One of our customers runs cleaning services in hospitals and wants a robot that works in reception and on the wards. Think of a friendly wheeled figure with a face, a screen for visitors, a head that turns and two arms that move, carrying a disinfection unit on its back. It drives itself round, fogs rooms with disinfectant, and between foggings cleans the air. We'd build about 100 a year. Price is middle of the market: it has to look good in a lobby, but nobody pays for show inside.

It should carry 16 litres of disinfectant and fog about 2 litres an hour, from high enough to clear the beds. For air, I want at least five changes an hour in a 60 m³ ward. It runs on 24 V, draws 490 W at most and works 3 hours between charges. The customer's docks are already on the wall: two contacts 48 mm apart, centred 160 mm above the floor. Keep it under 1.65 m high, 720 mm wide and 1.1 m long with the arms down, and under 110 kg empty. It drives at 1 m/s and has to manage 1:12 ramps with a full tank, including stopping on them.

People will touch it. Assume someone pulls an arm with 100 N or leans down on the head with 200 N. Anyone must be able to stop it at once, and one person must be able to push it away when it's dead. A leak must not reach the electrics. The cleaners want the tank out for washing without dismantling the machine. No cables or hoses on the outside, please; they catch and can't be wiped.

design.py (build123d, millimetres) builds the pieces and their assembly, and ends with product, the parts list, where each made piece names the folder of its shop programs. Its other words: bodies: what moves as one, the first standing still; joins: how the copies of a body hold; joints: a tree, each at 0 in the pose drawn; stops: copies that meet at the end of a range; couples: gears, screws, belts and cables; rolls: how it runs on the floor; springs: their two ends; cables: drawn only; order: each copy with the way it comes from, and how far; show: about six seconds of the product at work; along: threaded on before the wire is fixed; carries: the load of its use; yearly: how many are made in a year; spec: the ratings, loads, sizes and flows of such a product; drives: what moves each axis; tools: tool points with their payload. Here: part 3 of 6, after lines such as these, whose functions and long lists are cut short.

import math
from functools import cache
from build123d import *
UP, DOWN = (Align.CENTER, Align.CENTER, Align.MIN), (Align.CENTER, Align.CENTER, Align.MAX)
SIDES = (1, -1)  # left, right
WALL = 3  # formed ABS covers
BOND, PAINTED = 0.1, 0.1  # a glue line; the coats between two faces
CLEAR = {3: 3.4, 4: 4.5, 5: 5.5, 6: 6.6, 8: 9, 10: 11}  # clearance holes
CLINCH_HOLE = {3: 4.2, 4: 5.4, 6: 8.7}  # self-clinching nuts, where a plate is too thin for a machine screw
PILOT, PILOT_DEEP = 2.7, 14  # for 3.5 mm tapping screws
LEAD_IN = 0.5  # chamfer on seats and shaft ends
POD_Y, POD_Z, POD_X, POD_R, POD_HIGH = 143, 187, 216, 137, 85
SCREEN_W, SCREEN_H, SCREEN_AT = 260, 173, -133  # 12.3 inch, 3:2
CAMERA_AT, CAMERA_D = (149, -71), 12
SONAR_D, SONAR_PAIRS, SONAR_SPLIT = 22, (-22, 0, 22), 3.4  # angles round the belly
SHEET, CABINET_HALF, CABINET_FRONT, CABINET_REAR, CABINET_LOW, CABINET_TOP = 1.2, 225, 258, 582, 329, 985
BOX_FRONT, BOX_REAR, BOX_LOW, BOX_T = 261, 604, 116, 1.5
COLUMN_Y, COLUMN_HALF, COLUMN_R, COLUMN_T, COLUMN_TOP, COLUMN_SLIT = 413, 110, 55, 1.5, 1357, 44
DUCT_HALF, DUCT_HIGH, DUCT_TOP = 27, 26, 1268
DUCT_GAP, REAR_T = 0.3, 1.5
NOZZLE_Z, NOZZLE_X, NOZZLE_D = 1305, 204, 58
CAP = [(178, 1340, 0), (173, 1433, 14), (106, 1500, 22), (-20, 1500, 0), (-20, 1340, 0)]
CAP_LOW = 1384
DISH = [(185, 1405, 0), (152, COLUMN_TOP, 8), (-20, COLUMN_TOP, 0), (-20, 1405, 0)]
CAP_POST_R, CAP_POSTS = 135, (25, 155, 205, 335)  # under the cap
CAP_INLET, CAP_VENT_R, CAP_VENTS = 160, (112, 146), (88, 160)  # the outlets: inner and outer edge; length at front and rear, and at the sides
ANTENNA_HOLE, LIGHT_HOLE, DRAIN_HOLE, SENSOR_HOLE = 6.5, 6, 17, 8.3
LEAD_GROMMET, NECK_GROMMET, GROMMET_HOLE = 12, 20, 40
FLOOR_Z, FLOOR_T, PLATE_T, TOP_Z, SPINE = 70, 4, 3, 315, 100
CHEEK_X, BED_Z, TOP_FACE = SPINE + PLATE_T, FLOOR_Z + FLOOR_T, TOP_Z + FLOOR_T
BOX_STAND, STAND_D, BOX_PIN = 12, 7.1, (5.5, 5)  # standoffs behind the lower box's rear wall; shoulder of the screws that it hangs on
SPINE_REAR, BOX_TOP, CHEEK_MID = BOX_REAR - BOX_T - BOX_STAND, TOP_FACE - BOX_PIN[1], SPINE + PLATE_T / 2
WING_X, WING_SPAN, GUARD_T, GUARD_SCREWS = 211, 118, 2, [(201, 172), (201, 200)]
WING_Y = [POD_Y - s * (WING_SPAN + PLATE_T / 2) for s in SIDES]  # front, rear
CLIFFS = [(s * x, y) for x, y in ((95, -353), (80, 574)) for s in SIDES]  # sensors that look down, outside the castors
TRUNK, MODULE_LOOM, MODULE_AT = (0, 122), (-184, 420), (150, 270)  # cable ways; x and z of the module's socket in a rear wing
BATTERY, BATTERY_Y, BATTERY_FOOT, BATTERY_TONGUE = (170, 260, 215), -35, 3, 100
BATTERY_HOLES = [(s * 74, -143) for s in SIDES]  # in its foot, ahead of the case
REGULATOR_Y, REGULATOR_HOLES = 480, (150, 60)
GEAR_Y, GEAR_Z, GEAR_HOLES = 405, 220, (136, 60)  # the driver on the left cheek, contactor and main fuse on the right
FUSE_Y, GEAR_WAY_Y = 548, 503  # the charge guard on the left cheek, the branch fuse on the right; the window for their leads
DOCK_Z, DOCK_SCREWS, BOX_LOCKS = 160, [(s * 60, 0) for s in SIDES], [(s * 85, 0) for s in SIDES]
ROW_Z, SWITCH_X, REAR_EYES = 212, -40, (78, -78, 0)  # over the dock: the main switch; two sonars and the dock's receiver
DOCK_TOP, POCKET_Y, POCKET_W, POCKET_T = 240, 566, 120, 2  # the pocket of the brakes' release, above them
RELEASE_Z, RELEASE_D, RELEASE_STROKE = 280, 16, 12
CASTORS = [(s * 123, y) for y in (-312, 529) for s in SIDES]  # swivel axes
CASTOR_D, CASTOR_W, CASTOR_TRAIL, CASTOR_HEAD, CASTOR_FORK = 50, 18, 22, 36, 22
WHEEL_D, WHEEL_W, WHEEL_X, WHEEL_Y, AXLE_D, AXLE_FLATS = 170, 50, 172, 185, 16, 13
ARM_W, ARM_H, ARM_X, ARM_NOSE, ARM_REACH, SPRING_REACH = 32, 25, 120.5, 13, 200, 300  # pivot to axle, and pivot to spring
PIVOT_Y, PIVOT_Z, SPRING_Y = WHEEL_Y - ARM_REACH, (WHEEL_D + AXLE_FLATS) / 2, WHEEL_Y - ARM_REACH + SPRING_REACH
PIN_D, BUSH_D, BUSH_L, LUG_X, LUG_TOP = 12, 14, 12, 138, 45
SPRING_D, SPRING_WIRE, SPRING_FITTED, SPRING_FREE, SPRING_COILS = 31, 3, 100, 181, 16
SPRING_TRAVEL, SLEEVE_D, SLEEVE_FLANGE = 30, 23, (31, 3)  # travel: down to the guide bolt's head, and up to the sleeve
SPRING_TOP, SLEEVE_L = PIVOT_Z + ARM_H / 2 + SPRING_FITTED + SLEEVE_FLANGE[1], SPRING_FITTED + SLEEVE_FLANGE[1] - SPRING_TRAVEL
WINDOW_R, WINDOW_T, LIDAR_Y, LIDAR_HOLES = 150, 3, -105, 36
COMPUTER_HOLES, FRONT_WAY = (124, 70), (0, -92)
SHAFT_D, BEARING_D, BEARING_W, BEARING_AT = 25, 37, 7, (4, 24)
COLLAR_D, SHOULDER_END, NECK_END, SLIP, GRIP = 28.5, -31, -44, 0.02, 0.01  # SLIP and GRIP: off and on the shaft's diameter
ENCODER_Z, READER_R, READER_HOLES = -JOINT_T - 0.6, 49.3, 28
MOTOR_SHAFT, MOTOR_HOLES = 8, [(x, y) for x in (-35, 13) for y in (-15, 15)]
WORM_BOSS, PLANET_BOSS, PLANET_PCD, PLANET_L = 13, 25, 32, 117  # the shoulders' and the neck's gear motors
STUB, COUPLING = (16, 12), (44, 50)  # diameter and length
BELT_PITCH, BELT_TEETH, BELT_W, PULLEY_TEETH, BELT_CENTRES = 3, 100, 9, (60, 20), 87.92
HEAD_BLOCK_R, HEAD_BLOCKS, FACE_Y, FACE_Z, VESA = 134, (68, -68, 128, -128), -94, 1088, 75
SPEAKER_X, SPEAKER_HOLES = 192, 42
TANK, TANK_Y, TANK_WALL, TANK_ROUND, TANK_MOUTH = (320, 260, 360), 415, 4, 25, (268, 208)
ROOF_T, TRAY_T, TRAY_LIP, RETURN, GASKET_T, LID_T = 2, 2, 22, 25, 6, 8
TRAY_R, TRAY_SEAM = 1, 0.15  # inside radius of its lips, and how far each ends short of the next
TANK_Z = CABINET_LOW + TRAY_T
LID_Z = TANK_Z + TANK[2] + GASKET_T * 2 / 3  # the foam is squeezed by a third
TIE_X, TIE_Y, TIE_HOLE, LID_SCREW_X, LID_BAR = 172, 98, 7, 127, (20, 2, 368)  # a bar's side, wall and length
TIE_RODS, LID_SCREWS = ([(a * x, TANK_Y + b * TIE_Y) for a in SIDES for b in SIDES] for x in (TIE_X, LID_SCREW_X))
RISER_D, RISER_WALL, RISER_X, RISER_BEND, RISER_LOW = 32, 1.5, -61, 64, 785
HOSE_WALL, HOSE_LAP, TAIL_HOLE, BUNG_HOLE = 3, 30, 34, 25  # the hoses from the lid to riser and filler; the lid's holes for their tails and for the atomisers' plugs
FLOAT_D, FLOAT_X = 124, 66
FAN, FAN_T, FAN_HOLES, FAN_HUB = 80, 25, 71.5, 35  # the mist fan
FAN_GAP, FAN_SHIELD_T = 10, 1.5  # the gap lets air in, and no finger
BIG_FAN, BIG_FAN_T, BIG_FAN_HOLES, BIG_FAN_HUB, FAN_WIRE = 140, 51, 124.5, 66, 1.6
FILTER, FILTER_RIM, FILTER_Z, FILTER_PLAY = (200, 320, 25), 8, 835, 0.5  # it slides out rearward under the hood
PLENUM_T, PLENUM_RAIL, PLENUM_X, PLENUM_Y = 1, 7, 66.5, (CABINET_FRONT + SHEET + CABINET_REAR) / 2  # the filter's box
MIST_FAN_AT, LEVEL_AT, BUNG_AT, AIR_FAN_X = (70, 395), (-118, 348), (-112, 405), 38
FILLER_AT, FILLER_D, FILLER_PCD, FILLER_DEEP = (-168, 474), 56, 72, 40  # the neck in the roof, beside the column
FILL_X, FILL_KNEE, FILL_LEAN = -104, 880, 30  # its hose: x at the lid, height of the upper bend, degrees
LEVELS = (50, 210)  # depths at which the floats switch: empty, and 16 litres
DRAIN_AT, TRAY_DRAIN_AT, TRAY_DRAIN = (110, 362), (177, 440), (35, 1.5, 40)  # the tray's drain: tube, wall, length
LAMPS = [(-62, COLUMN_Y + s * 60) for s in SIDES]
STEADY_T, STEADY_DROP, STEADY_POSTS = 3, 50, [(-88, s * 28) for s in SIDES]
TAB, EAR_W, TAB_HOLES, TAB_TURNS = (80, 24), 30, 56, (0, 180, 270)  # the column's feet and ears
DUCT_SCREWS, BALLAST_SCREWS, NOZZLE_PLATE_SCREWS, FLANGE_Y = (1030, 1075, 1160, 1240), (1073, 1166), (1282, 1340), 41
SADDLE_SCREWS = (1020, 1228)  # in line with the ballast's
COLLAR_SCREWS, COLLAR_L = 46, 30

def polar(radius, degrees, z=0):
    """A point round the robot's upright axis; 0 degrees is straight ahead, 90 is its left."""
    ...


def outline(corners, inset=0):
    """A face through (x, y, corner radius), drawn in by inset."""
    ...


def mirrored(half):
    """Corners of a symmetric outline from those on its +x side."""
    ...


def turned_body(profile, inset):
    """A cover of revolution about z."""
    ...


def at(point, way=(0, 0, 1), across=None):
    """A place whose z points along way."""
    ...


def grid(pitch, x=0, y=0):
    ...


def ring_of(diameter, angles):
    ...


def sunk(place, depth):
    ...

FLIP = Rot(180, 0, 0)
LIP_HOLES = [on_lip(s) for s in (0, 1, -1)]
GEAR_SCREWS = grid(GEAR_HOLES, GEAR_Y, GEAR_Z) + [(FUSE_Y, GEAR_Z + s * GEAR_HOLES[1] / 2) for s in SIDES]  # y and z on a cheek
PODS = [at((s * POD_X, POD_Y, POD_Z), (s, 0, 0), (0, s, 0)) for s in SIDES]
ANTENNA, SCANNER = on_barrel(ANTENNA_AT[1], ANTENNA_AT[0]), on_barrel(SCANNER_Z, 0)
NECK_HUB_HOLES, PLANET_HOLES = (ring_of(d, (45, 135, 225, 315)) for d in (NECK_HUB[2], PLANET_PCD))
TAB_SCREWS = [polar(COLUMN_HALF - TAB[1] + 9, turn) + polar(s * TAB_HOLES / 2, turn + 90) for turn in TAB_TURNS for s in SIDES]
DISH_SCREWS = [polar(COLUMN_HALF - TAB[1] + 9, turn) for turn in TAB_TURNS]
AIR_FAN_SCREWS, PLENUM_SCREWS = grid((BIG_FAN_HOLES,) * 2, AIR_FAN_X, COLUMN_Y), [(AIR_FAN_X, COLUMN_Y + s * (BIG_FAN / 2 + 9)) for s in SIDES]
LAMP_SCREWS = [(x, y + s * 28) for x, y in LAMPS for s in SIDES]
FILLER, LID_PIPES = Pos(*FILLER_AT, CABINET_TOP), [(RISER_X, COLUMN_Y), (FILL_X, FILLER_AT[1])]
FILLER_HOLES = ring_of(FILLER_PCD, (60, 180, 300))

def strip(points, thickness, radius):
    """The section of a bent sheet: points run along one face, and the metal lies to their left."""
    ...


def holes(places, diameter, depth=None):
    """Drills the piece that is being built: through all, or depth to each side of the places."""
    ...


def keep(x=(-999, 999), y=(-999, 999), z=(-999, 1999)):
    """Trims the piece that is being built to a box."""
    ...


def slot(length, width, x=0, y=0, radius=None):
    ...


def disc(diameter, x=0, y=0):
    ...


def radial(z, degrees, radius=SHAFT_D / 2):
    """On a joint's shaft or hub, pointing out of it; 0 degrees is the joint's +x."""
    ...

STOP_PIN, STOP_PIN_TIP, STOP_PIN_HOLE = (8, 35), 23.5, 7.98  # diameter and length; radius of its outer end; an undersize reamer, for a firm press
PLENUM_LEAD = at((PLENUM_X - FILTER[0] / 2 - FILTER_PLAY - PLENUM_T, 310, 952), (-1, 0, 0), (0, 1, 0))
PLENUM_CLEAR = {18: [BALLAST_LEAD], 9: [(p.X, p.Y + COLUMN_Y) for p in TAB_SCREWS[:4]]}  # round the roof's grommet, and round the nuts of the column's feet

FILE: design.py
def make_filter_box():
    """Hangs under the roof round the air fan. The filter slides on the sides' rails, close under the end walls, and the rear panel shuts it in."""
    top, low = CABINET_TOP - ROOF_T, FILTER_Z - PLENUM_T
    half, reach, corner, skirt = FILTER[0] / 2 + FILTER_PLAY + PLENUM_T, (FILTER[1] - FILTER_RIM) / 2, 2 * PLENUM_T + 0.5, FILTER_Z + FILTER[2] + FILTER_PLAY
    with BuildPart() as box:
        with BuildSketch(Plane.XZ.offset(-PLENUM_Y)):
            with Locations((PLENUM_X, 0)):
                add(strip([(half - PLENUM_RAIL, low), (half, low), (half, top), (-half, top), (-half, low), (PLENUM_RAIL - half, low)], PLENUM_T, PLENUM_T))
        extrude(amount=reach - corner, both=True)
        with BuildSketch(Plane.YZ.offset(PLENUM_X)):
            with Locations((PLENUM_Y, 0)):
                add(strip([(reach, skirt), (reach, top), (-reach, top), (-reach, skirt)], PLENUM_T, PLENUM_T))
        extrude(amount=half - corner, both=True)
        with BuildSketch(Plane((PLENUM_X, PLENUM_Y, skirt))):  # the walls run on to close the corners
            with GridLocations(2 * half - PLENUM_T, 0, 2, 1):
                Rectangle(PLENUM_T, 2 * (reach - PLENUM_T - TRAY_SEAM))
            with GridLocations(0, 2 * reach - PLENUM_T, 1, 2):
                Rectangle(2 * (half - PLENUM_T - TRAY_SEAM), PLENUM_T)
        extrude(amount=top - corner - skirt)
        holes([(AIR_FAN_X, COLUMN_Y, top)], BIG_FAN - 4, 5)
        for diameter, places in {CLEAR[4]: AIR_FAN_SCREWS + PLENUM_SCREWS, **PLENUM_CLEAR}.items():
            holes([(x, y, top) for x, y in places], diameter, 5)
        holes([PLENUM_LEAD], NECK_GROMMET, 5)
    return box.part


# ---------------------------------------------------------------- fogger

@cache
def tank_body(inset):
    """Drafted both ways from the parting at half height."""
    wide, deep, high = TANK
    with BuildPart() as body:
        with BuildSketch(Plane.XY.offset(high / 2)):
            RectangleRounded(wide - 2 * inset, deep - 2 * inset, TANK_ROUND + 10 - inset)
        extrude(amount=high / 2 - inset, taper=1)
        fillet(body.edges().group_by(Axis.Z)[-1], 12 - inset)
        mirror(about=Plane.XY.offset(high / 2))
    return body.part


def tank_mouth(grow=0):
    return slot(TANK_MOUTH[0] + 2 * grow, TANK_MOUTH[1] + 2 * grow, radius=12 + grow)


DRAIN = at((DRAIN_AT[0], TANK[1] / 2 - (TANK[2] / 2 + TANK_Z - DRAIN_AT[1]) * math.tan(math.radians(1)), DRAIN_AT[1] - TANK_Z), (0, math.cos(math.radians(1)), -math.sin(math.radians(1))), (-1, 0, 0))


def make_tank():
    """27 litres in all, for 16 of disinfectant."""
    with BuildPart() as tank:
        add(tank_body(0))
        add(tank_body(TANK_WALL), mode=Mode.SUBTRACT)
        with BuildSketch(Plane.XY.offset(TANK[2] - 20)):
            add(tank_mouth())
        extrude(amount=30, mode=Mode.SUBTRACT)
        holes([DRAIN], DRAIN_HOLE, 10)  # G3/8
    return tank.part


def make_tank_gasket():
    with BuildPart() as gasket:
        extrude(tank_mouth(10), amount=GASKET_T)
        extrude(tank_mouth(), amount=GASKET_T, mode=Mode.SUBTRACT)
    return gasket.part


def make_tank_lid():
    """With the rear panel off, four wing nuts, two hoses and four plugs are undone by hand, and the tank comes out with its lid."""
    with BuildPart() as lid:
        extrude(slot(*TANK[:2], 0, TANK_Y, TANK_ROUND), amount=LID_T)
        holes(LID_SCREWS, 6)  # their tips stand in the corners of the tank's mouth, and centre the lid
        holes(LID_PIPES, TAIL_HOLE)
        holes([MIST_FAN_AT], FAN - 4)
        holes(grid((FAN_HOLES,) * 2, *MIST_FAN_AT), 4)
        holes([LEVEL_AT], 10.3)
        holes([BUNG_AT], BUNG_HOLE)
    return lid.part


def make_lid_bar():
    """Spreads the pull of two tie rods along the lid."""
    side, wall, length = LID_BAR
    with BuildPart() as bar:
        with BuildSketch(Plane.YZ):
            with Locations((0, side / 2)):
                Rectangle(side, side)
                Rectangle(side - 2 * wall, side - 2 * wall, mode=Mode.SUBTRACT)
        extrude(amount=length / 2, both=True)
        holes([(s * LID_SCREW_X, 0) for s in SIDES], CLEAR[6])
        holes([(s * TIE_X, 0) for s in SIDES], TIE_HOLE)
    return bar.part


def make_fan_shield():
    """Over the mist fan's intake: it keeps fingers out."""
    with BuildPart() as shield:
        extrude(slot(110, 120, 11, 0, 6), amount=FAN_SHIELD_T)
        holes(grid((FAN_HOLES,) * 2), CLEAR[4])
    return shield.part


LINK_HOLES = [(s * 16, 0) for s in SIDES]


def make_float_link():
    with BuildPart() as link:
        extrude(slot(52, 20, radius=4), amount=3)
        holes(LINK_HOLES, 4.3)
    return link.part


RISER_END, FILL_TOP = NOZZLE_X + 8, CABINET_TOP - FILLER_DEEP
TAIL_THREAD, TAIL_HEX, TAIL_TOP = (33.25, 18), (41, 8), 40  # G1 and its length; across flats and height; the tail's end
HOSE_D, HOSE_LOW = RISER_D + 2 * HOSE_WALL, LID_Z + LID_T + TAIL_TOP - HOSE_LAP
FILL_FOOT = FILL_KNEE - (FILL_X - FILLER_AT[0]) / math.tan(math.radians(FILL_LEAN))  # height of the lower bend


def bent_pipe(outside, bore, *corners):
    """Starts upward, and runs through corners in x and z."""
    with BuildPart() as pipe:
        with BuildLine(Plane.XZ) as path:
            FilletPolyline(*corners, radius=RISER_BEND)
        with BuildSketch(Plane.XY.offset(corners[0][1])):
            with Locations((corners[0][0], 0)):
                Circle(outside / 2)
                Circle(bore / 2, mode=Mode.SUBTRACT)
        sweep(path=path.wire())
    return pipe.part


def make_riser():
    """It ends above the lifted tank; a short hose, which slides up on it, joins it to the lid."""
    return bent_pipe(RISER_D, RISER_D - 2 * RISER_WALL, (RISER_X, RISER_LOW), (RISER_X, NOZZLE_Z), (RISER_END, NOZZLE_Z))


def make_filler_hose():
    return bent_pipe(HOSE_D, RISER_D, (FILL_X, HOSE_LOW), (FILL_X, FILL_FOOT), (FILLER_AT[0], FILL_KNEE), (FILLER_AT[0], FILL_TOP))


# ---------------------------------------------------------------- column and cap

def on_column_side(z, y=0, out=0):
    return at((COLUMN_HALF + out, y, z), (1, 0, 0))


def make_column():
    """Open along its left side, under the duct cover; three feet below and three ears above."""
    half, relief = COLUMN_HALF, 2 * COLUMN_T
    with BuildPart() as tab:
        with BuildSketch(Plane.YZ):
            add(strip([(-half, CABINET_TOP + 10), (-half, CABINET_TOP), (TAB[1] - half, CABINET_TOP)], COLUMN_T, COLUMN_T))
        extrude(amount=TAB[0] / 2, both=True)
        with BuildSketch(Plane.YZ):
            add(strip([(TAB[1] - half, COLUMN_TOP), (-half, COLUMN_TOP), (-half, COLUMN_TOP - 10)], COLUMN_T, COLUMN_T))
        extrude(amount=EAR_W / 2, both=True)
    with BuildPart() as column:
        with BuildSketch(Plane.XY.offset(CABINET_TOP)):
            add(strip([(half, COLUMN_SLIT / 2), (half, half), (-half, half), (-half, -half), (half, -half), (half, -COLUMN_SLIT / 2)], COLUMN_T, COLUMN_R - COLUMN_T))
        extrude(amount=COLUMN_TOP - CABINET_TOP)
        for turn in TAB_TURNS:
            for z, wide in ((CABINET_TOP, TAB[0]), (COLUMN_TOP, EAR_W)):
                with Locations(Rot(0, 0, turn) * Pos(0, -half, z)):
                    Box(wide + relief, 10, 2 * relief, mode=Mode.SUBTRACT)
            add(tab.part, rotation=(0, 0, turn))
        holes([p + (0, 0, CABINET_TOP) for p in TAB_SCREWS], CLEAR[4], 5)
        holes([p + (0, 0, COLUMN_TOP) for p in DISH_SCREWS], PILOT, 5)
        holes([on_column_side(z, s * FLANGE_Y) for z in DUCT_SCREWS + NOZZLE_PLATE_SCREWS for s in SIDES], PILOT, 5)
    return column.part


def make_duct_cover():
    """The narrow side panel; it carries the lamps' ballast. Black silicone closes its seams against their light."""
    side, top, edge = COLUMN_HALF, COLUMN_HALF + DUCT_HIGH, FLANGE_Y + 9
    with BuildPart() as cover:
        with BuildSketch(Plane.XY.offset(CABINET_TOP + DUCT_GAP)):
            add(strip([(side + COLUMN_T, -edge), (side + COLUMN_T, -DUCT_HALF), (top, -DUCT_HALF), (top, DUCT_HALF), (side + COLUMN_T, DUCT_HALF), (side + COLUMN_T, edge)], COLUMN_T, COLUMN_T))
        extrude(amount=DUCT_TOP - CABINET_TOP - DUCT_GAP)
        holes([on_column_side(z, s * FLANGE_Y) for z in DUCT_SCREWS for s in SIDES], 4, 5)
        holes([on_column_side(z, 0, DUCT_HIGH) for z in BALLAST_SCREWS + SADDLE_SCREWS], CLEAR[4], 5)
    return cover.part


def make_nozzle_plate():
    """Closes the column above the duct cover, and with its foot the cover's upper end."""
    side, foot, top = COLUMN_HALF, DUCT_TOP + DUCT_GAP, COLUMN_TOP - DUCT_GAP
    with BuildPart() as plate:
        with BuildSketch(Plane.YZ.offset(side)):
            add(outline(mirrored([(FLANGE_Y + 9, foot + 2 * COLUMN_T, 3), (FLANGE_Y + 9, top, 3)])))
        extrude(amount=COLUMN_T)
        with BuildSketch(Plane.XZ):
            add(strip([(side, DUCT_TOP + 10), (side, foot), (side + DUCT_HIGH, foot)], COLUMN_T, COLUMN_T))
        extrude(amount=DUCT_HALF, both=True)
        holes([on_column_side(z, s * FLANGE_Y) for z in NOZZLE_PLATE_SCREWS for s in SIDES] + [on_column_side(NOZZLE_Z + s * COLLAR_SCREWS / 2) for s in SIDES], 4, 5)
        holes([on_column_side(NOZZLE_Z)], RISER_D + 1, 5)
    return plate.part


COLLAR_HOLES, COLLAR_ROUND, COLLAR_BORE = [(s * COLLAR_SCREWS / 2, 0) for s in SIDES], 7, RISER_D + 0.3


def make_nozzle_collar():
    with BuildPart() as collar:
        Cylinder(NOZZLE_D / 2, COLLAR_L, align=UP)
        fillet(collar.edges().group_by(Axis.Z)[-1], COLLAR_ROUND)
        holes([(0, 0)], COLLAR_BORE)
        holes(COLLAR_HOLES, PILOT, PILOT_DEEP)
    return collar.part


NOZZLE_L, NOZZLE_TAPER, NOZZLE_BLEND, NOZZLE_BORE = 52, (11, 15), 20, 25  # each end tapers by 11 a side over 15
NOZZLE_SEAT, NOZZLE_GRIP, NOZZLE_SET = RISER_END - NOZZLE_X, RISER_D + 0.1, radial(0, 0, NOZZLE_D / 2)


def make_nozzle():
    """A set screw from below, holds it on the riser's end."""
    with BuildPart() as nozzle:
        with BuildSketch(Plane.XZ):
            end, radius = NOZZLE_L / 2, NOZZLE_D / 2
            half = [(radius, end - NOZZLE_TAPER[1], NOZZLE_BLEND), (radius - NOZZLE_TAPER[0], end, 0), (0, end, 0)]
            add(outline([(r, -z, blend) for r, z, blend in half[::-1]] + half))
        revolve(axis=Axis.Z)
        holes([(0, 0)], NOZZLE_BORE)
        holes([(0, 0, -end)], NOZZLE_GRIP, end + NOZZLE_SEAT)
        holes([NOZZLE_SET], 5, 16)
    return nozzle.part


def dish_openings():
    """Air comes up through the middle and leaves downward round the column, so that no lamp shines straight out."""
    with BuildSketch() as face:
        inner, outer = CAP_VENT_R
        Rectangle(CAP_VENTS[0], 3 * outer)
        Rectangle(3 * outer, CAP_VENTS[1])
        with Locations(Rot(0, 0, 45)):
            Circle(outer, mode=Mode.INTERSECT)
        Rectangle(2 * inner, 2 * inner, mode=Mode.SUBTRACT)
        fillet(face.vertices(), 5.5)
        Circle(CAP_INLET / 2)
    return face.sketch


def make_cap_dish():
    with BuildPart() as dish:
        add(turned_body(DISH, 0))
        keep(z=(0, CAP_LOW + 1))
        add(turned_body(DISH, WALL), mode=Mode.SUBTRACT)
        with BuildSketch(Plane.XY.offset(COLUMN_TOP)):
            add(dish_openings())
        extrude(amount=10, mode=Mode.SUBTRACT)
        holes(DISH_SCREWS + [polar(CAP_POST_R, a) for a in CAP_POSTS], 4)
        holes(STEADY_POSTS, CLEAR[4])
    return dish.part


def make_lamp_steady():
    """Hangs under the dish and keeps the lamps' free ends from swinging when the robot jolts."""
    with BuildPart() as steady:
        with BuildSketch():
            add(slot(36, LAMPS[0][1] - LAMPS[1][1] + 56, LAMPS[0][0], 0, 6))
            for x, y in STEADY_POSTS:
                add(slot(32, 16, x + 8, y))
            add(disc(RISER_D + 8, RISER_X + RISER_BEND / 2 - 2), mode=Mode.SUBTRACT)  # round the riser's bend
            for x, y in LAMPS:
                add(slot(19, 39, x, y - COLUMN_Y, 9), mode=Mode.SUBTRACT)
        extrude(amount=-STEADY_T)
        holes(STEADY_POSTS, CLEAR[4])
    return steady.part


def make_cap_dome():
    with BuildPart() as dome:
        add(turned_body(CAP, 0))
        keep(z=(CAP_LOW, 1999))
        add(turned_body(CAP, WALL), mode=Mode.SUBTRACT)
    return dome.part


def make_cap_post():
    """Bonded into the dome."""
    foot = polar(CAP_POST_R, 0, COLUMN_TOP + WALL)
    with BuildPart() as post:
        with Locations(foot):
            Cylinder(7, 150, align=UP)
        add(turned_body(CAP, WALL + BOND), mode=Mode.INTERSECT)
        holes([foot], PILOT, PILOT_DEEP)
    return post.part


# ---------------------------------------------------------------- standard parts

def stack(*steps, bore=0):
    """A turned part from (diameter, from z, to z)."""
    with BuildPart() as part:
        for diameter, low, high in steps:
            with Locations((0, 0, low)):
                Cylinder(diameter / 2, high - low, align=UP)
        if bore:
            holes([(0, 0)], bore)
    return part.part


def hexagon(across, low, high):
    with BuildPart() as part:
        with BuildSketch(Plane.XY.offset(low)):
            RegularPolygon(across / 2, 6, major_radius=False)
        extrude(amount=high - low)
    return part.part


@cache
def cap_screw(d, length):
    """ISO 4762."""
    head, key = {3: (5.5, 2.5), 4: (7, 3), 5: (8.5, 4), 6: (10, 5), 8: (13, 6)}[d]
    with BuildPart() as screw:
        add(stack((d, -length, 0), (head, 0, d)))
        add(hexagon(key, 0.45 * d, d), mode=Mode.SUBTRACT)
    return screw.part


def pan_head(d, length, head, high, rim, top):
    with BuildPart() as screw:
        with BuildSketch(Plane.XZ):
            with BuildLine():
                Polyline((top / 2, high), (0, high), (0, -length), (d / 2, -length), (d / 2, 0), (head / 2, 0), (head / 2, rim))
                RadiusArc((head / 2, rim), (top / 2, high), -0.55 * head)
            make_face()
        revolve(axis=Axis.Z)
    return screw.part


@cache
def button_screw(d, length):
    """ISO 7380."""
    with BuildPart() as screw:
        add(pan_head(d, length, {3: 5.7, 4: 7.6, 6: 10.5}[d], 0.55 * d, 0.08 * d, 0.78 * d))
        add(hexagon(0.62 * d, 0.22 * d, d), mode=Mode.SUBTRACT)
    return screw.part


@cache
def tapping_screw(d, length):
    head, high = {2.9: (5.5, 2.4), 3.5: (6.6, 2.9)}[d]
    with BuildPart() as screw:
        add(pan_head(d, length, head, high, 0.55 * high, 0.68 * head))
        chamfer(screw.edges().group_by(Axis.Z)[0], 0.35 * d)
        with Locations(Pos(0, 0, high), Pos(0, 0, high) * Rot(0, 0, 90)):
            Box(d, 0.8, high, mode=Mode.SUBTRACT)
    return screw.part

@cache
def set_screw(d, length):
    """ISO 4026."""
    with BuildPart() as screw:
        Cylinder(d / 2, length, align=DOWN)
        chamfer(screw.edges().group_by(Axis.Z)[0], 0.12 * d)
        add(hexagon(d / 2, -0.4 * min(length, 8), 0), mode=Mode.SUBTRACT)
    return screw.part


@cache
def nut(d, across, high, collar=0):
    with BuildPart() as part:
        add(hexagon(across, 0, high))
        if collar:
            Cylinder(0.47 * across, collar, align=UP)
        holes([(0, 0)], d)
    return part.part


@cache
def sleeve(outer, bore, length):
    return stack((outer, 0, length), bore=bore)


@cache
def clinch_nut(d):
    body, high = {3: (6.3, 1.5), 4: (7.9, 2), 6: (11, 4)}[d]
    return stack((body, 0, high), (CLINCH_HOLE[d], -0.9, 0), bore=d)


def make_castor_nut():
    """DIN 6923."""
    with BuildPart() as part:
        add(hexagon(15, 0, 10))
        Cylinder(10.9, 1.5, align=UP)
        holes([(0, 0)], 10)
    return part.part


GUIDE_L, GUIDE_THREAD, TIE_L, BLIND_DEEP = 180, 28, 415, 8


def make_guide_bolt():
    """DIN 931."""
    with BuildPart() as bolt:
        Cylinder(4, GUIDE_L, align=DOWN)
        add(hexagon(13, 0, 5.3))
    return bolt.part


def make_cabinet_screw():
    """DIN 6921."""
    with BuildPart() as bolt:
        add(stack((6, -12, 0), (14.2, 0, 1.5)))
        add(hexagon(10, 0, 6.6))
    return bolt.part


def make_box_screw():
    """DIN 923; its shoulder seats on z = 0."""
    with BuildPart() as screw:
        add(stack((4, -6, 0), (BOX_PIN[0], 0, BOX_PIN[1]), (8.5, BOX_PIN[1], BOX_PIN[1] + 2.4)))
        with Locations((0, 0, BOX_PIN[1] + 2.4)):
            Box(10, 1, 2.4, mode=Mode.SUBTRACT)
    return screw.part


def make_tray_nut():
    """Blind, so that the tray stays tight and a tie rod stops at the thread's end."""
    with BuildPart() as part:
        add(stack((CLINCH_HOLE[6], -0.9, 0), (11, 0, 3.2), (7.8, 3.2, 12.2)))
        holes([(0, 0)], 6, BLIND_DEEP + 2)
    return part.part


def make_wing_nut():
    """DIN 315."""
    with BuildPart() as part:
        with BuildSketch(Plane.XZ):
            add(outline(mirrored([(5.5, 2.8, 0), (15, 13.8, 0), (10.2, 15.6, 0), (4, 7.8, 0)])))
        extrude(amount=1.2, both=True)
        Cone(6, 4.8, 7.8, align=UP)
        holes([(0, 0)], 6)
    return part.part


def make_stop_pin():
    """ISO 8735; its thread takes a puller."""
    with BuildPart() as pin:
        Cylinder((STOP_PIN[0] + GRIP) / 2, STOP_PIN[1], align=DOWN)
        chamfer(pin.edges().filter_by(GeomType.CIRCLE), LEAD_IN)
        holes([(0, 0)], 5, 8)
    return pin.part


@cache
def standoff(length):
    """Its stud points to -z."""
    with BuildPart() as post:
        Cylinder(2, 8, align=DOWN)
        add(hexagon(7, 0, length))
        holes([(0, 0, length)], 4, 8)
    return post.part


def make_pivot_bush():
    return stack((20, 0, 1), (BUSH_D, 1 - BUSH_L, 0), bore=PIN_D + 0.06)


def open_ring(outer, bore, thickness, gap):
    with BuildPart() as ring:
        add(sleeve(outer, bore, thickness))
        Box(gap, outer, 3 * thickness, align=(Align.CENTER, Align.MAX, Align.CENTER), mode=Mode.SUBTRACT)
    return ring.part


def make_bearing_inner():
    return sleeve(28.8, SHAFT_D, BEARING_W)


def make_bearing_outer():
    with BuildPart() as ring:
        add(sleeve(BEARING_D, 29.2, BEARING_W))
        holes([(0, 0, 0), (0, 0, BEARING_W)], 33.4, 0.3)  # shields
    return ring.part


@cache
def grommet(hole, panel):
    bore, flange, lip = {LEAD_GROMMET: (8, 16, 2), NECK_GROMMET: (15, 25, 2), GROMMET_HOLE: (RISER_D, 48, 2.2)}[hole]
    with BuildPart() as ring:
        add(stack((flange, 0, lip), (hole, -panel, 0), (flange, -panel - lip, -panel), bore=bore))
        fillet(ring.edges().filter_by(GeomType.CIRCLE).group_by(SortBy.RADIUS)[-1], 0.4 * lip)
    return ring.part


def make_hose_tail():
    """The seal under its hexagon is not drawn."""
    with BuildPart() as tail:
        add(stack((TAIL_THREAD[0], -TAIL_THREAD[1], 0), (RISER_D, 0, TAIL_TOP)))
        chamfer(tail.edges().group_by(Axis.Z)[-1], 1.5)
        add(hexagon(TAIL_HEX[0], 0, TAIL_HEX[1]))
        holes([(0, 0)], 26)
    return tail.part


def make_wing_clip():
    """A worm clip that is turned by hand; its key points to +y."""
    band = HOSE_D / 2 + 0.7
    with BuildPart() as clip:
        Cylinder(band, 9)
        with Locations((band + 3.5, 4, 0)):
            Cylinder(4.5, 26, rotation=(90, 0, 0))
        with Locations((band + 3.5, 23, 0)):
            Box(3, 14, 18)
        holes([(0, 0)], HOSE_D)
    return clip.part


BUNG_LEADS = [(0, s * 5) for s in SIDES]


def make_lead_bung():
    """Slit to each lead, so that an atomiser comes out with its plug on."""
    with BuildPart() as bung:
        add(stack((BUNG_HOLE + 7, 0, 6), (BUNG_HOLE + 0.5, -LID_T - 2, 0)))
        chamfer(bung.edges().group_by(Axis.Z)[0], 1.5)
        holes(BUNG_LEADS, 4)
        with Locations(*[(0, y + math.copysign(BUNG_HOLE / 2, y), 0) for _, y in BUNG_LEADS]):
            Box(0.2, BUNG_HOLE, 4 * LID_T, mode=Mode.SUBTRACT)
    return bung.part


def make_loom_gland():
    """Its insert is not drawn."""
    with BuildPart() as gland:
        add(stack((25, -9, 12), (33, 0, 1.5), (30, 12, 32)))
        fillet(gland.edges().group_by(Axis.Z)[-1], 4)
        add(hexagon(29, 0, 6))
        holes([(0, 0)], 17)
    return gland.part


# ---------------------------------------------------------------- bought units

def make_castor_head():
    with BuildPart() as head:
        Cylinder(CASTOR_HEAD / 2, 4, align=DOWN)
        fillet(head.edges().sort_by(Axis.Z)[-1], 2)
        add(stack((10, 0, 15), (12, -8.4, -4), (17, -8.4, -6.4)))
    return head.part


CASTOR_AXLE = at((CASTOR_TRAIL, 0, CASTOR_D / 2 - FLOOR_Z), (0, 1, 0))


def make_castor_fork():
    with BuildPart() as fork:
        with BuildSketch(Plane.XY.offset(-4.2)):
            Circle(CASTOR_HEAD / 2)
            Rectangle(25, CASTOR_FORK + 4)
            Circle(6.1, mode=Mode.SUBTRACT)
        extrude(amount=-2)
        with BuildSketch(*[Plane.XZ.offset(s * (CASTOR_FORK / 2 + 1)) for s in SIDES]):
            add(outline([(-12.5, -5, 0), (CASTOR_TRAIL - 4, CASTOR_D / 2 - FLOOR_Z - 8, 7), (CASTOR_TRAIL + 11, CASTOR_D / 2 - FLOOR_Z - 8, 6), (12.5, -5, 0)]))
        extrude(amount=1, both=True)
        with Locations(CASTOR_AXLE):
            add(stack((6, -14, 14), (10, 13, 15.4), (10, -15.4, -13)))
    return fork.part


def make_castor_wheel():
    with BuildPart() as wheel:
        with Locations(CASTOR_AXLE):
            Cylinder(CASTOR_D / 2, CASTOR_W)
            fillet(wheel.edges().filter_by(GeomType.CIRCLE), 3.6)
            Cylinder(0.37 * CASTOR_D, CASTOR_W, mode=Mode.SUBTRACT)
            Cylinder(0.37 * CASTOR_D, CASTOR_W / 2)
            Cylinder(7, CASTOR_FORK - 0.4)
            Cylinder(3.1, CASTOR_FORK, mode=Mode.SUBTRACT)
    return wheel.part


AXLE_END, RIM_D, STATOR, BRAKE = 106 - WHEEL_X, 140, (110, 30), (100, 16)
BOWDEN_D, ROD_OUT, BRAKE_ROD = 5, 6, Pos(0, 42, -STATOR[1] / 2 - BRAKE[1]) * FLIP  # the release's rod stands out of the brake's back, over the cross bar


def make_hub_stator():
    with BuildPart() as stator:
        add(stack((AXLE_D, AXLE_END, WHEEL_W / 2), (STATOR[0], -STATOR[1] / 2, STATOR[1] / 2)))
        with Locations(*[(0, s * (AXLE_FLATS + AXLE_D) / 2, AXLE_END) for s in SIDES]):
            Box(AXLE_D, AXLE_D, ARM_W, align=UP, mode=Mode.SUBTRACT)
    return stator.part


def make_hub_brake():
    """On the axle, in the hub's inner side: springs close it, and its coil or a pull on its rod opens it. Lining and release lever are not drawn."""
    window = ROD_OUT + RELEASE_STROKE
    with BuildPart() as brake:
        add(stack((BRAKE[0], -STATOR[1] / 2 - BRAKE[1], -STATOR[1] / 2), bore=AXLE_D))
        with Locations(BRAKE_ROD):  # the stirrup on which the cable's sheath bears
            Cylinder(6, window + 8, align=UP)
        with Locations(BRAKE_ROD * Pos(0, 0, 2)):
            Box(7, 12, window, align=UP, mode=Mode.SUBTRACT)
        holes([BRAKE_ROD], BOWDEN_D + 0.1)
    return brake.part


def make_brake_rod():
    return stack((BOWDEN_D, 0.5 - BRAKE[1], ROD_OUT))


def make_hub_rotor():
    with BuildPart() as rotor:
        Cylinder(60, WHEEL_W + 12)
        fillet(rotor.edges().filter_by(GeomType.CIRCLE), 5)
        Cylinder(RIM_D / 2, WHEEL_W - 2)
        Cylinder(STATOR[0] / 2 + 0.5, STATOR[1] + 1, mode=Mode.SUBTRACT)
        Cylinder(BRAKE[0] / 2 + 0.05, WHEEL_W, align=DOWN, mode=Mode.SUBTRACT)  # its inner bearing, round the brake, is not drawn
        holes([(0, 0, -WHEEL_W / 2)], AXLE_D + 0.1, WHEEL_W + 0.5)
    return rotor.part


def make_tyre():
    with BuildPart() as tyre:
        Cylinder(WHEEL_D / 2, WHEEL_W)
        fillet(tyre.edges().filter_by(GeomType.CIRCLE), 10)
        holes([(0, 0)], RIM_D)
    return tyre.part


def case(size, radius, base=None, through=(), tapped=(), d=4, deep=6):
    """A unit's housing on z = 0, with a flange to screw through or tapped holes underneath."""
    with BuildPart() as body:
        extrude(slot(*size[:2], radius=radius), amount=size[2])
        if base:
            extrude(slot(*base[:2], radius=3), amount=base[2])
            holes(through, CLEAR[d])
        if tapped:
            holes(tapped, d, deep)
    return body.part


BATTERY_PLUG = (0, BATTERY[1] / 2 + 20, 170)


def make_battery():
    """With deck and skirt off, its plug is reached through the cheeks, and it is drawn out forward by its handle."""
    with BuildPart() as pack:
        add(case(BATTERY, 6))
        extrude(outline(mirrored([(BATTERY[0] / 2, BATTERY_HOLES[0][1] - 11, 4), (BATTERY[0] / 2, 0, 0), (BATTERY_TONGUE / 2, 0, 0), (BATTERY_TONGUE / 2, BATTERY[1] / 2 + 18, 12)])), amount=BATTERY_FOOT)
        holes(BATTERY_HOLES, CLEAR[6])
        with BuildSketch(Plane.XY.offset(BATTERY[2] / 2)):
            add(slot(116, 76, 0, -BATTERY[1] / 2, 14))
            add(slot(100, 60, 0, -BATTERY[1] / 2, 6), mode=Mode.SUBTRACT)
        extrude(amount=14)
        with Locations(BATTERY_PLUG):
            Box(70, 20, 20, align=(Align.CENTER, Align.MAX, Align.CENTER))
    return pack.part


GEAR_FLANGE, GEAR_PAIR = 3, [(0, s * GEAR_HOLES[1] / 2) for s in SIDES]


def make_hub_driver():
    with BuildPart() as driver:
        add(case((120, 97, 31), 2, (150, 97, GEAR_FLANGE), grid(GEAR_HOLES)))
        with Locations((0, 0, 31)):
            with GridLocations(8, 0, 13, 1):
                Box(4, 97, 12, mode=Mode.SUBTRACT)  # cooling fins
    return driver.part


def make_contactor():
    with BuildPart() as contactor:
        add(case((36, 36, 52), 16, (30, 74, GEAR_FLANGE), GEAR_PAIR))
        with Locations((0, 9, 52), (0, -9, 52)):
            Cylinder(3, 10, align=UP)
    return contactor.part


def make_fuse_holder():
    return case((26, 46, 28), 4, (26, 74, GEAR_FLANGE), GEAR_PAIR)


def make_charge_guard():
    return case((40, 46, 24), 3, (40, 74, GEAR_FLANGE), GEAR_PAIR)


REGULATOR_H, DOCK_FLANGE = 39, 4


def make_regulator():
    with BuildPart() as regulator:
        add(case((120, 80, REGULATOR_H), 3, (164, 80, GEAR_FLANGE), grid(REGULATOR_HOLES)))
        with Locations((0, 0, REGULATOR_H)):
            with GridLocations(8, 0, 7, 1):
                Box(4, 80, 12, mode=Mode.SUBTRACT)  # cooling fins
    return regulator.part


def make_dock_block():
    with BuildPart() as block:
        add(case((100, 30, 13), 2, (134, 36, DOCK_FLANGE), DOCK_SCREWS))
        for s in SIDES:  # contact pads
            extrude(slot(38, 22, s * 24, 0, 2), amount=14.5)
    return block.part


def push_button():
    with BuildPart() as switch:
        add(stack((25, 0, 2.5), (22, -20, 0), (18, -38, -20)))
        chamfer(switch.edges().group_by(Axis.Z)[-1], 1.5)
        Cylinder(8.5, 3.5, align=UP)
    return switch.part


RELEASE_L, RELEASE_GRIP = 50, 26  # the barrel behind the pocket's wall, and the room for fingers before it


def make_brake_release():
    """Its barrel holds the latch, the switch and the yoke of the two cables."""
    with BuildPart() as barrel:
        add(stack((RELEASE_D, -RELEASE_L, 0)))
        add(hexagon(22, 0, 4))
        holes([(0, 0)], 11.1)
    return barrel.part


def make_release_handle():
    """It stays out until the button in its middle is pressed."""
    with BuildPart() as handle:
        with BuildSketch(Plane.XY.offset(RELEASE_GRIP)):
            SlotOverall(70, 18)
        extrude(amount=10)
        fillet(handle.edges().filter_by(Plane.XY), 3)
        add(stack((11, -RELEASE_L, 4), (14, 4, RELEASE_GRIP), (9, RELEASE_GRIP, RELEASE_GRIP + 11)))
    return handle.part


LID_SOCKET_L, LID_PLUG_L = 15, 50


def make_lid_socket():
    """M12 A; its contacts are not drawn."""
    with BuildPart() as shell:
        add(stack((16, -LID_SOCKET_L, 0), (20, 0, 4)))
        holes([(0, 0, 4)], 12, 9)
    return shell.part


def make_lid_plug():
    return stack((12, -4.5, 4), (20, 4, 9.5), (19, 9.5, 40), (17, 40, LID_PLUG_L))


def make_module_socket():
    """With the module's plug in it."""
    return stack((20, -13, 0), (26, 0, 3), (22, 3, 22), (25, 22, 34), (18, 34, 52))


def make_lidar():
    with BuildPart() as lidar:
        add(stack((70, 0, 20), (62, 20, 41)))
        fillet(lidar.edges().group_by(Axis.Z)[-1], 4)
        holes(grid((LIDAR_HOLES,) * 2), 3, 5)
    return lidar.part


def make_computer():
    with BuildPart() as computer:
        add(case((108, 120, 48), 4, (136, 84, 2), grid(COMPUTER_HOLES)))
        with Locations((0, 0, 48)):
            with GridLocations(8, 0, 12, 1):
                Box(4, 120, 16, mode=Mode.SUBTRACT)  # cooling fins
    return computer.part


def make_screen_module():
    with BuildPart() as module:
        extrude(slot(SCREEN_W + 16, SCREEN_H + 16, radius=8), amount=-12)
    return module.part


def make_screen_glass():
    with BuildPart() as glass:
        extrude(slot(SCREEN_W - 0.8, SCREEN_H - 0.8, radius=3.5), amount=WALL + BOND)
    return glass.part


def make_camera():
    with BuildPart() as camera:
        Box(18, 18, 10, align=DOWN)
        Cylinder(CAMERA_D / 2 - 0.3, WALL + BOND, align=UP)
    return camera.part


SONAR_L = 16


def make_sonar():
    with BuildPart() as sonar:
        Cylinder(SONAR_D / 2, SONAR_L, align=DOWN)
        add(stack((18, -1, 0), bore=15.5), mode=Mode.SUBTRACT)
    return sonar.part


SENSOR_L, EYE_L = 20, 25


def range_sensor():
    return stack((11, 0, 1.5), (8, -SENSOR_L, 0))


def rear_eye():
    """Its face lies flush with the lower box."""
    return stack((22, 0, BOX_STAND + BOX_T - PLATE_T), (18, -EYE_L, 0))


def make_floor_scanner():
    with BuildPart() as scanner:
        add(stack((16, 0, 8), (8, -SENSOR_L, 0)))
        fillet(scanner.edges().group_by(Axis.Z)[-1], 7)
    return scanner.part


def make_antenna():
    with BuildPart() as antenna:
        add(stack((6, -12, 0), (10, 0, 16), (13, 16, 42)))
        fillet(antenna.edges().group_by(Axis.Z)[-1], 5)
    return antenna.part


FACE_T, FACE_DEEP = 8, 6.5


def make_face_display():
    return case((229, 149, FACE_T), 3, tapped=grid((VESA, VESA)), deep=FACE_DEEP)


def make_face_glass():
    return case((217, 136, 1), 2)


def make_chevron_lamp():
    return case((24, 24, 4), 3)


def make_motor_gearbox():
    """With the motor's can at -x."""
    with BuildPart() as gearbox:
        extrude(slot(58, 40, -11, 0, 3), amount=-33)
        Cylinder(WORM_BOSS / 2, 1, align=UP)
        with Locations(at((-40, 0, -16.5), (-1, 0, 0))):
            add(stack((31.5, 0, 52), (12.6, 52, 54.4)))
        holes([(0, 0)], MOTOR_SHAFT + 0.1)
        holes(MOTOR_HOLES, 4, 6)
    return gearbox.part


def make_neck_gearmotor():
    with BuildPart() as motor:
        add(stack((PLANET_BOSS, 0, 2.5), (42, -50, 0), (41.8, -PLANET_L, -50), (13, -PLANET_L - 2, -PLANET_L)))
        holes([(0, 0)], MOTOR_SHAFT + 0.1, 8)
        holes(PLANET_HOLES, 4, 8)
    return motor.part


MOTOR_FLAT = 3  # from the axis


def motor_shaft(low, tip, flat):
    with BuildPart() as shaft:
        add(stack((MOTOR_SHAFT, low, tip)))
        chamfer(shaft.edges().filter_by(GeomType.CIRCLE), 0.4)
        with Locations((MOTOR_FLAT, 0, tip)):
            Box(MOTOR_SHAFT, MOTOR_SHAFT, flat, align=(Align.MIN, Align.CENTER, Align.MAX), mode=Mode.SUBTRACT)
    return shaft.part


COUPLING_SETS = [(-STUB[1] / 2, STUB[0] / 2), (4 - COUPLING[1], MOTOR_FLAT)]  # z, and the radius at which the screw bears


def make_slip_coupling():
    """A jaw coupling on the shoulder's stub, and a friction hub on the motor's shaft."""
    outside, length = COUPLING
    with BuildPart() as coupling:
        add(stack((outside, -20, 0), (outside - 4, -22, -20), (outside, -length, -22), bore=MOTOR_SHAFT))
        holes([(0, 0)], STUB[0], STUB[1] + 1)
        chamfer(coupling.edges().group_by(Axis.Z)[0] + coupling.edges().group_by(Axis.Z)[-1], LEAD_IN)
        holes([radial(z, 0, outside / 2) for z, _ in COUPLING_SETS], 5, outside / 2)
    return coupling.part


ENCODER_D, ENCODER_HUB, ENCODER_SET_Z, READER_SEAT = 63.66, 39, 14, 6.8


def make_encoder_ring():
    with BuildPart() as ring:
        add(stack((ENCODER_D, 0, 10), (ENCODER_HUB, 10, 18), bore=SHAFT_D))
        holes([radial(ENCODER_SET_Z, a, ENCODER_HUB / 2) for a in (0, 90)], 4, 10)
    return ring.part


def make_encoder_reader():
    face = ENCODER_D / 2 + 0.5
    with BuildPart() as reader:
        extrude(slot(25, 35, face + 12.5, 0, 1.5), amount=10)
        for wide, low in ((3.4, 0), (5.8, READER_SEAT)):
            with BuildSketch(Plane.XY.offset(low)):
                with Locations(*[(READER_R, s * READER_HOLES / 2) for s in SIDES]):
                    SlotCenterToCenter(2, wide)
            extrude(amount=10, mode=Mode.SUBTRACT)
        with Locations(at((face + 25, 0, 5), (1, 0, 0))):
            Cylinder(3.4, 4, align=UP)
    return reader.part


PULLEY_HUB, PULLEY_FLANGE, PULLEY_FACE, BELT_LAND, BELT_BACK = 7.5, 1.2, 10.3, 0.38, 0.8
PULLEY_HUBS = (40, 16)
PITCH_R = [n * BELT_PITCH / (2 * math.pi) for n in PULLEY_TEETH]


def pulley(which, bore):
    """HTD 3M."""
    tip, low = PITCH_R[which] - BELT_LAND, PULLEY_HUB + PULLEY_FLANGE
    with BuildPart() as wheel:
        with BuildSketch(Plane.XY.offset(low)):
            Circle(tip)
            with PolarLocations(tip, PULLEY_TEETH[which]):
                SlotOverall(2.56, 2, mode=Mode.SUBTRACT)
        extrude(amount=PULLEY_FACE)
        add(stack((PULLEY_HUBS[which], 0, PULLEY_HUB), (2 * tip + 4, PULLEY_HUB, low)))
        add(stack((2 * tip + 4, low + PULLEY_FACE, low + PULLEY_FACE + PULLEY_FLANGE)))
        holes([(0, 0)], bore)
        holes([radial(PULLEY_HUB / 2, 0, PULLEY_HUBS[which])], 4, PULLEY_HUBS[which])
    return wheel.part


def make_belt():
    """Its band, from the large pulley at the origin to the small one along x."""
    def loop(lift):
        big, small = (r + lift for r in PITCH_R)
        lean = math.asin((big - small) / BELT_CENTRES)
        a, b = Vector(math.sin(lean), math.cos(lean)) * big, Vector(math.sin(lean), math.cos(lean)) * small + (BELT_CENTRES, 0)
        with BuildSketch() as face:
            with BuildLine():
                Line(a, b)
                ThreePointArc(b, (BELT_CENTRES + small, 0), (b.X, -b.Y))
                Line((b.X, -b.Y), (a.X, -a.Y))
                ThreePointArc((a.X, -a.Y), (-big, 0), a)
            make_face()
        return face.sketch
    with BuildPart() as belt:
        extrude(loop(BELT_BACK), amount=BELT_W / 2, both=True)
        extrude(loop(-BELT_LAND), amount=BELT_W / 2, both=True, mode=Mode.SUBTRACT)
    return belt.part


SPEAKER_FLANGE = 0.8


def make_speaker():
    with BuildPart() as speaker:
        extrude(slot(52, 52, radius=5), amount=SPEAKER_FLANGE)
        Cone(22, 23.4, 18, align=DOWN)
        add(stack((40, -32, -18), (47, SPEAKER_FLANGE, 2)))
        with Locations((0, 0, 2)):
            Cone(8, 19, 14, align=DOWN, mode=Mode.SUBTRACT)
        holes(grid((SPEAKER_HOLES,) * 2), 3.4)
    return speaker.part


def fan_frame(size, thick, pitch, hub):
    """The air leaves at z = 0."""
    with BuildPart() as frame:
        with BuildSketch(Plane.XY, Plane.XY.offset(thick - 4)):
            RectangleRounded(size, size, 3.5)
        extrude(amount=4)
        Cylinder(size / 2 - 0.2, thick, align=UP)
        with Locations(*grid((pitch,) * 2)):
            Cylinder(4, thick, align=UP)
        holes([(0, 0)], size - 3.6)
        Cylinder(hub / 2, 3, align=UP)
        with Locations(Rot(0, 0, 0), Rot(0, 0, 90)):
            Box(size - 2, 4, 3, align=UP)
        holes(grid((pitch,) * 2), 4.3)
    return frame.part


def fan_rotor(size, thick, hub):
    with BuildPart() as rotor:
        with Locations((0, 0, thick / 2 + 1.5)):
            with PolarLocations(size / 3, 7):
                Box(size / 3 + 2, thick - 1, 1.2, rotation=(40, 0, 0))
            Cylinder(size / 2 - 3, thick, mode=Mode.INTERSECT)
            Cylinder(hub / 2, thick - 3.8)
    return rotor.part


def make_fan_guard():
    """Welded wire, drawn square."""
    with BuildPart() as guard:
        with BuildSketch():
            for radius in range(BIG_FAN // 2 - 2, 10, -7):
                Circle(radius)
                Circle(radius - FAN_WIRE, mode=Mode.SUBTRACT)
            for turn in (45, 135):
                Rectangle(BIG_FAN_HOLES * math.sqrt(2), 2 * FAN_WIRE, rotation=turn)
            with Locations(*grid((BIG_FAN_HOLES,) * 2)):
                Circle(CLEAR[4] / 2 + FAN_WIRE)
        extrude(amount=FAN_WIRE)
        holes(grid((BIG_FAN_HOLES,) * 2), CLEAR[4])
    return guard.part


def make_air_filter():
    """Its frame and the combs that space the pleats; the mat is not drawn."""
    wide, long, high = FILTER
    with BuildPart() as frame:
        with BuildSketch():
            Rectangle(wide, long)
            Rectangle(wide - 2 * FILTER_RIM, long - 2 * FILTER_RIM, mode=Mode.SUBTRACT)
            with GridLocations(0, long / 4, 1, 3):
                Rectangle(wide, 1.5)
        extrude(amount=high)
        chamfer(frame.faces().sort_by(Axis.Z)[0].outer_wire().edges(), 1)
    return frame.part


def make_stop_body():
    with BuildPart() as body:
        add(stack((20, 0, 5), (16, -28, 0)))
        fillet(body.edges().group_by(Axis.Z)[-1], 1.2)
        holes([(0, 0, 5)], 13.4, 5)
    return body.part


def make_stop_head():
    with BuildPart() as head:
        add(stack((30, 13, 27)))
        fillet(head.edges().group_by(Axis.Z)[-1], 7)
        add(stack((13.1, 4, 13)))
    return head.part


FLOAT_H = 58


def make_atomiser():
    """The head hangs in a basket under its ring float."""
    with BuildPart() as unit:
        add(stack((FLOAT_D, FLOAT_H - 26, FLOAT_H)))
        fillet(unit.edges().filter_by(GeomType.CIRCLE), 4)
        add(stack((76, 0, FLOAT_H - 20)))
        holes([(0, 0, FLOAT_H)], 70, FLOAT_H - 3)
        add(stack((62, 3, 30)))
        holes([(x, y, 30) for x, y in ring_of(32, (0, 120, 240))], 20, 3)  # ceramic discs
        holes([(LINK_HOLES[0][0] - FLOAT_X, 0, FLOAT_H)], 4, 8)
    return unit.part


LEVEL_STEM, TAP_WASHER = 15, (22, 17, 2)  # washer: outside, bore, thickness


def make_level_switch():
    floats = [TANK_Z + TANK_WALL + depth - LID_Z for depth in LEVELS]
    with BuildPart() as switch:
        add(stack((10, 0, LEVEL_STEM), (8, floats[0] - 20, 0), *[(26, z - 13, z + 13) for z in floats]))
        add(hexagon(17, -4, 0))
    return switch.part


FILLER_FLANGE, FILLER_MOUTH, FILLER_THREAD = 4, 50, 14


def make_filler_neck():
    """It ends in a hose tail; the seal under its flange is not drawn."""
    with BuildPart() as neck:
        with BuildSketch(Plane.XZ):
            body, mouth, pipe, end = FILLER_D / 2, FILLER_MOUTH / 2, RISER_D / 2, -FILLER_DEEP - HOSE_LAP
            Polygon((mouth, FILLER_FLANGE), (mouth, 12 - FILLER_DEEP), (pipe - 3, 2 - FILLER_DEEP), (pipe - 3, end), (pipe - 1, end), (pipe, end + 2),
                    (pipe, -FILLER_DEEP), (pipe + 4, -FILLER_DEEP), (body, 10 - FILLER_DEEP), (body, 0), (FILLER_PCD / 2 + 6, 0), (FILLER_PCD / 2 + 6, FILLER_FLANGE), align=None)
        revolve(axis=Axis.Z)
        holes(FILLER_HOLES, CLEAR[4])
    return neck.part


def make_filler_plug():
    """The neck's cap, which a key locks."""
    with BuildPart() as plug:
        add(stack((FILLER_MOUTH, -FILLER_THREAD, 0), (FILLER_MOUTH + 10, 0, 14)))
        fillet(plug.edges().group_by(Axis.Z)[-1], 3)
        with Locations((0, 0, 14)):
            Box(8, 2, 16, mode=Mode.SUBTRACT)
    return plug.part


def make_drain_tap():
    """Its hose tail stands out through the rear panel."""
    with BuildPart() as tap:
        add(stack((12, -24, 59), (16.66, -12, 0), (22, 0, 4), (18, 4, 32)))
        with Locations(*[(0, 0, z) for z in (41, 47, 53)]):
            Cone(7, 6, 6, align=UP)
        with Locations(at((0, 0, 16), (0, 1, 0))):
            add(stack((10, 0, 18)))
            with Locations((0, 0, 18)):
                Box(28, 6, 10, align=UP)
    return tap.part


def make_pick_up_elbow():
    """On the tap's inner end; it siphons the tank down to 3 mm."""
    with BuildPart() as elbow:
        with BuildLine(Plane.YZ) as path:
            FilletPolyline((0, -12), (0, -38), (TANK_Z + TANK_WALL + 3 - DRAIN_AT[1], -38), radius=12)
        with BuildSketch(Plane.XY.offset(-12)):
            Circle(8)
            Circle(6, mode=Mode.SUBTRACT)
        sweep(path=path.wire())
    return elbow.part


LAMP_SEAT, LAMP_BASE = 14, (22, 42)


def make_lamp_holder():
    """2G11."""
    with BuildPart() as holder:
        add(case((26, 46, 24), 3, (26, 66, 4), [(x - LAMPS[0][0], y - LAMPS[0][1]) for x, y in LAMP_SCREWS[:2]], d=3))
        with Locations((0, 0, LAMP_SEAT)):
            Box(LAMP_BASE[0] - 0.04, LAMP_BASE[1], 20, align=UP, mode=Mode.SUBTRACT)
    return holder.part


def make_uv_lamp():
    with BuildPart() as lamp:
        Box(*LAMP_BASE, 28, align=UP)
        with Locations((0, 10, 0), (0, -10, 0)):
            Cylinder(8.5, 320, align=UP)
        with Locations((0, 0, 305)):
            Cylinder(4, 10, rotation=(90, 0, 0))
    return lamp.part


BALLAST_HOLES = [(0, z - sum(BALLAST_SCREWS) / 2) for z in BALLAST_SCREWS]


def make_ballast():
    return case((40, 108, 22), 3, tapped=BALLAST_HOLES)


def make_lead_saddle():
    """Holds the ballast's leads out of the air stream."""
    with BuildPart() as saddle:
        add(case((26, 10, 17), 2, tapped=[(0, 0)]))
        with BuildSketch(Plane.XZ):
            add(slot(21, 5.5, 0, 11.5))
        extrude(amount=5, both=True, mode=Mode.SUBTRACT)
    return saddle.part


# ---------------------------------------------------------------- assembly

def on(place, points, z=0):
    return [place * Pos(x, y, z) for x, y in points]


def on_each(places, points, z=0):
    return [p for place in places for p in on(place, points, z)]


HERE = Location()
ROLLERS = [Pos(x, y, FLOOR_Z) * Rot(0, 0, 90) for x, y in CASTORS]
PINS = [at((s * SPINE, PIVOT_Y, PIVOT_Z), (s, 0, 0), (0, 1, 0)) for s in SIDES]
CLAMPS = [Pos(s * ARM_X, WHEEL_Y, (WHEEL_D - AXLE_FLATS) / 2) for s in SIDES]
CROSS = Pos(0, WHEEL_Y, PIVOT_Z + ARM_H / 2)
BRACKETS = [Pos(s * ARM_X, SPRING_Y, SPRING_TOP) for s in SIDES]
SPRING_SEATS = [sunk(bracket, SPRING_FITTED + SLEEVE_FLANGE[1]) for bracket in BRACKETS]
CLIFF_SEATS = [place * FLIP for place in on(HERE, CLIFFS, FLOOR_Z)]
SENSOR_NUTS = [sunk(place, deep) * FLIP for place, deep in zip(CLIFF_SEATS + LIP_HOLES + [SCANNER], [FLOOR_T] * 4 + [WALL + rise for rise in (0.03, 0.2, 0.2, 0.12)])]  # a nut bridges a cover's curve
REGULATOR = Pos(0, REGULATOR_Y, BED_Z)
POD_SEATS = [pod * Pos(0, 0, PAINTED) for pod in PODS]
GUARD_HOLES = [at((s * x, POD_Y + end * (WING_SPAN + PLATE_T), z), (0, end, 0)) for s in SIDES for end in SIDES for x, z in GUARD_SCREWS]
GEAR = [at((s * CHEEK_X, GEAR_Y, GEAR_Z), (s, 0, 0), (0, s, 0)) for s in SIDES]
CONTACTOR, FUSE = (GEAR[1] * Pos(s * GEAR_HOLES[0] / 2, 0) for s in SIDES)
CHARGE_GUARD, BRANCH_FUSE = (Pos(0, FUSE_Y - GEAR_Y) * place for place in GEAR)
GEAR_SEATS = [at((s * CHEEK_X, y, z), (s, 0, 0)) for s in SIDES for y, z in GEAR_SCREWS]
DOCK = at((0, SPINE_REAR + PLATE_T, DOCK_Z), (0, 1, 0), (1, 0, 0))
SWITCH, *EYES = (Pos(x, 0, ROW_Z - DOCK_Z) * DOCK for x in (SWITCH_X, *REAR_EYES))
RELEASE = at((0, POCKET_Y + POCKET_T, RELEASE_Z), (0, 1, 0), (1, 0, 0))
MODULE = at((-MODULE_AT[0], WING_Y[1] + PLATE_T / 2, MODULE_AT[1]), (0, 1, 0), (1, 0, 0))
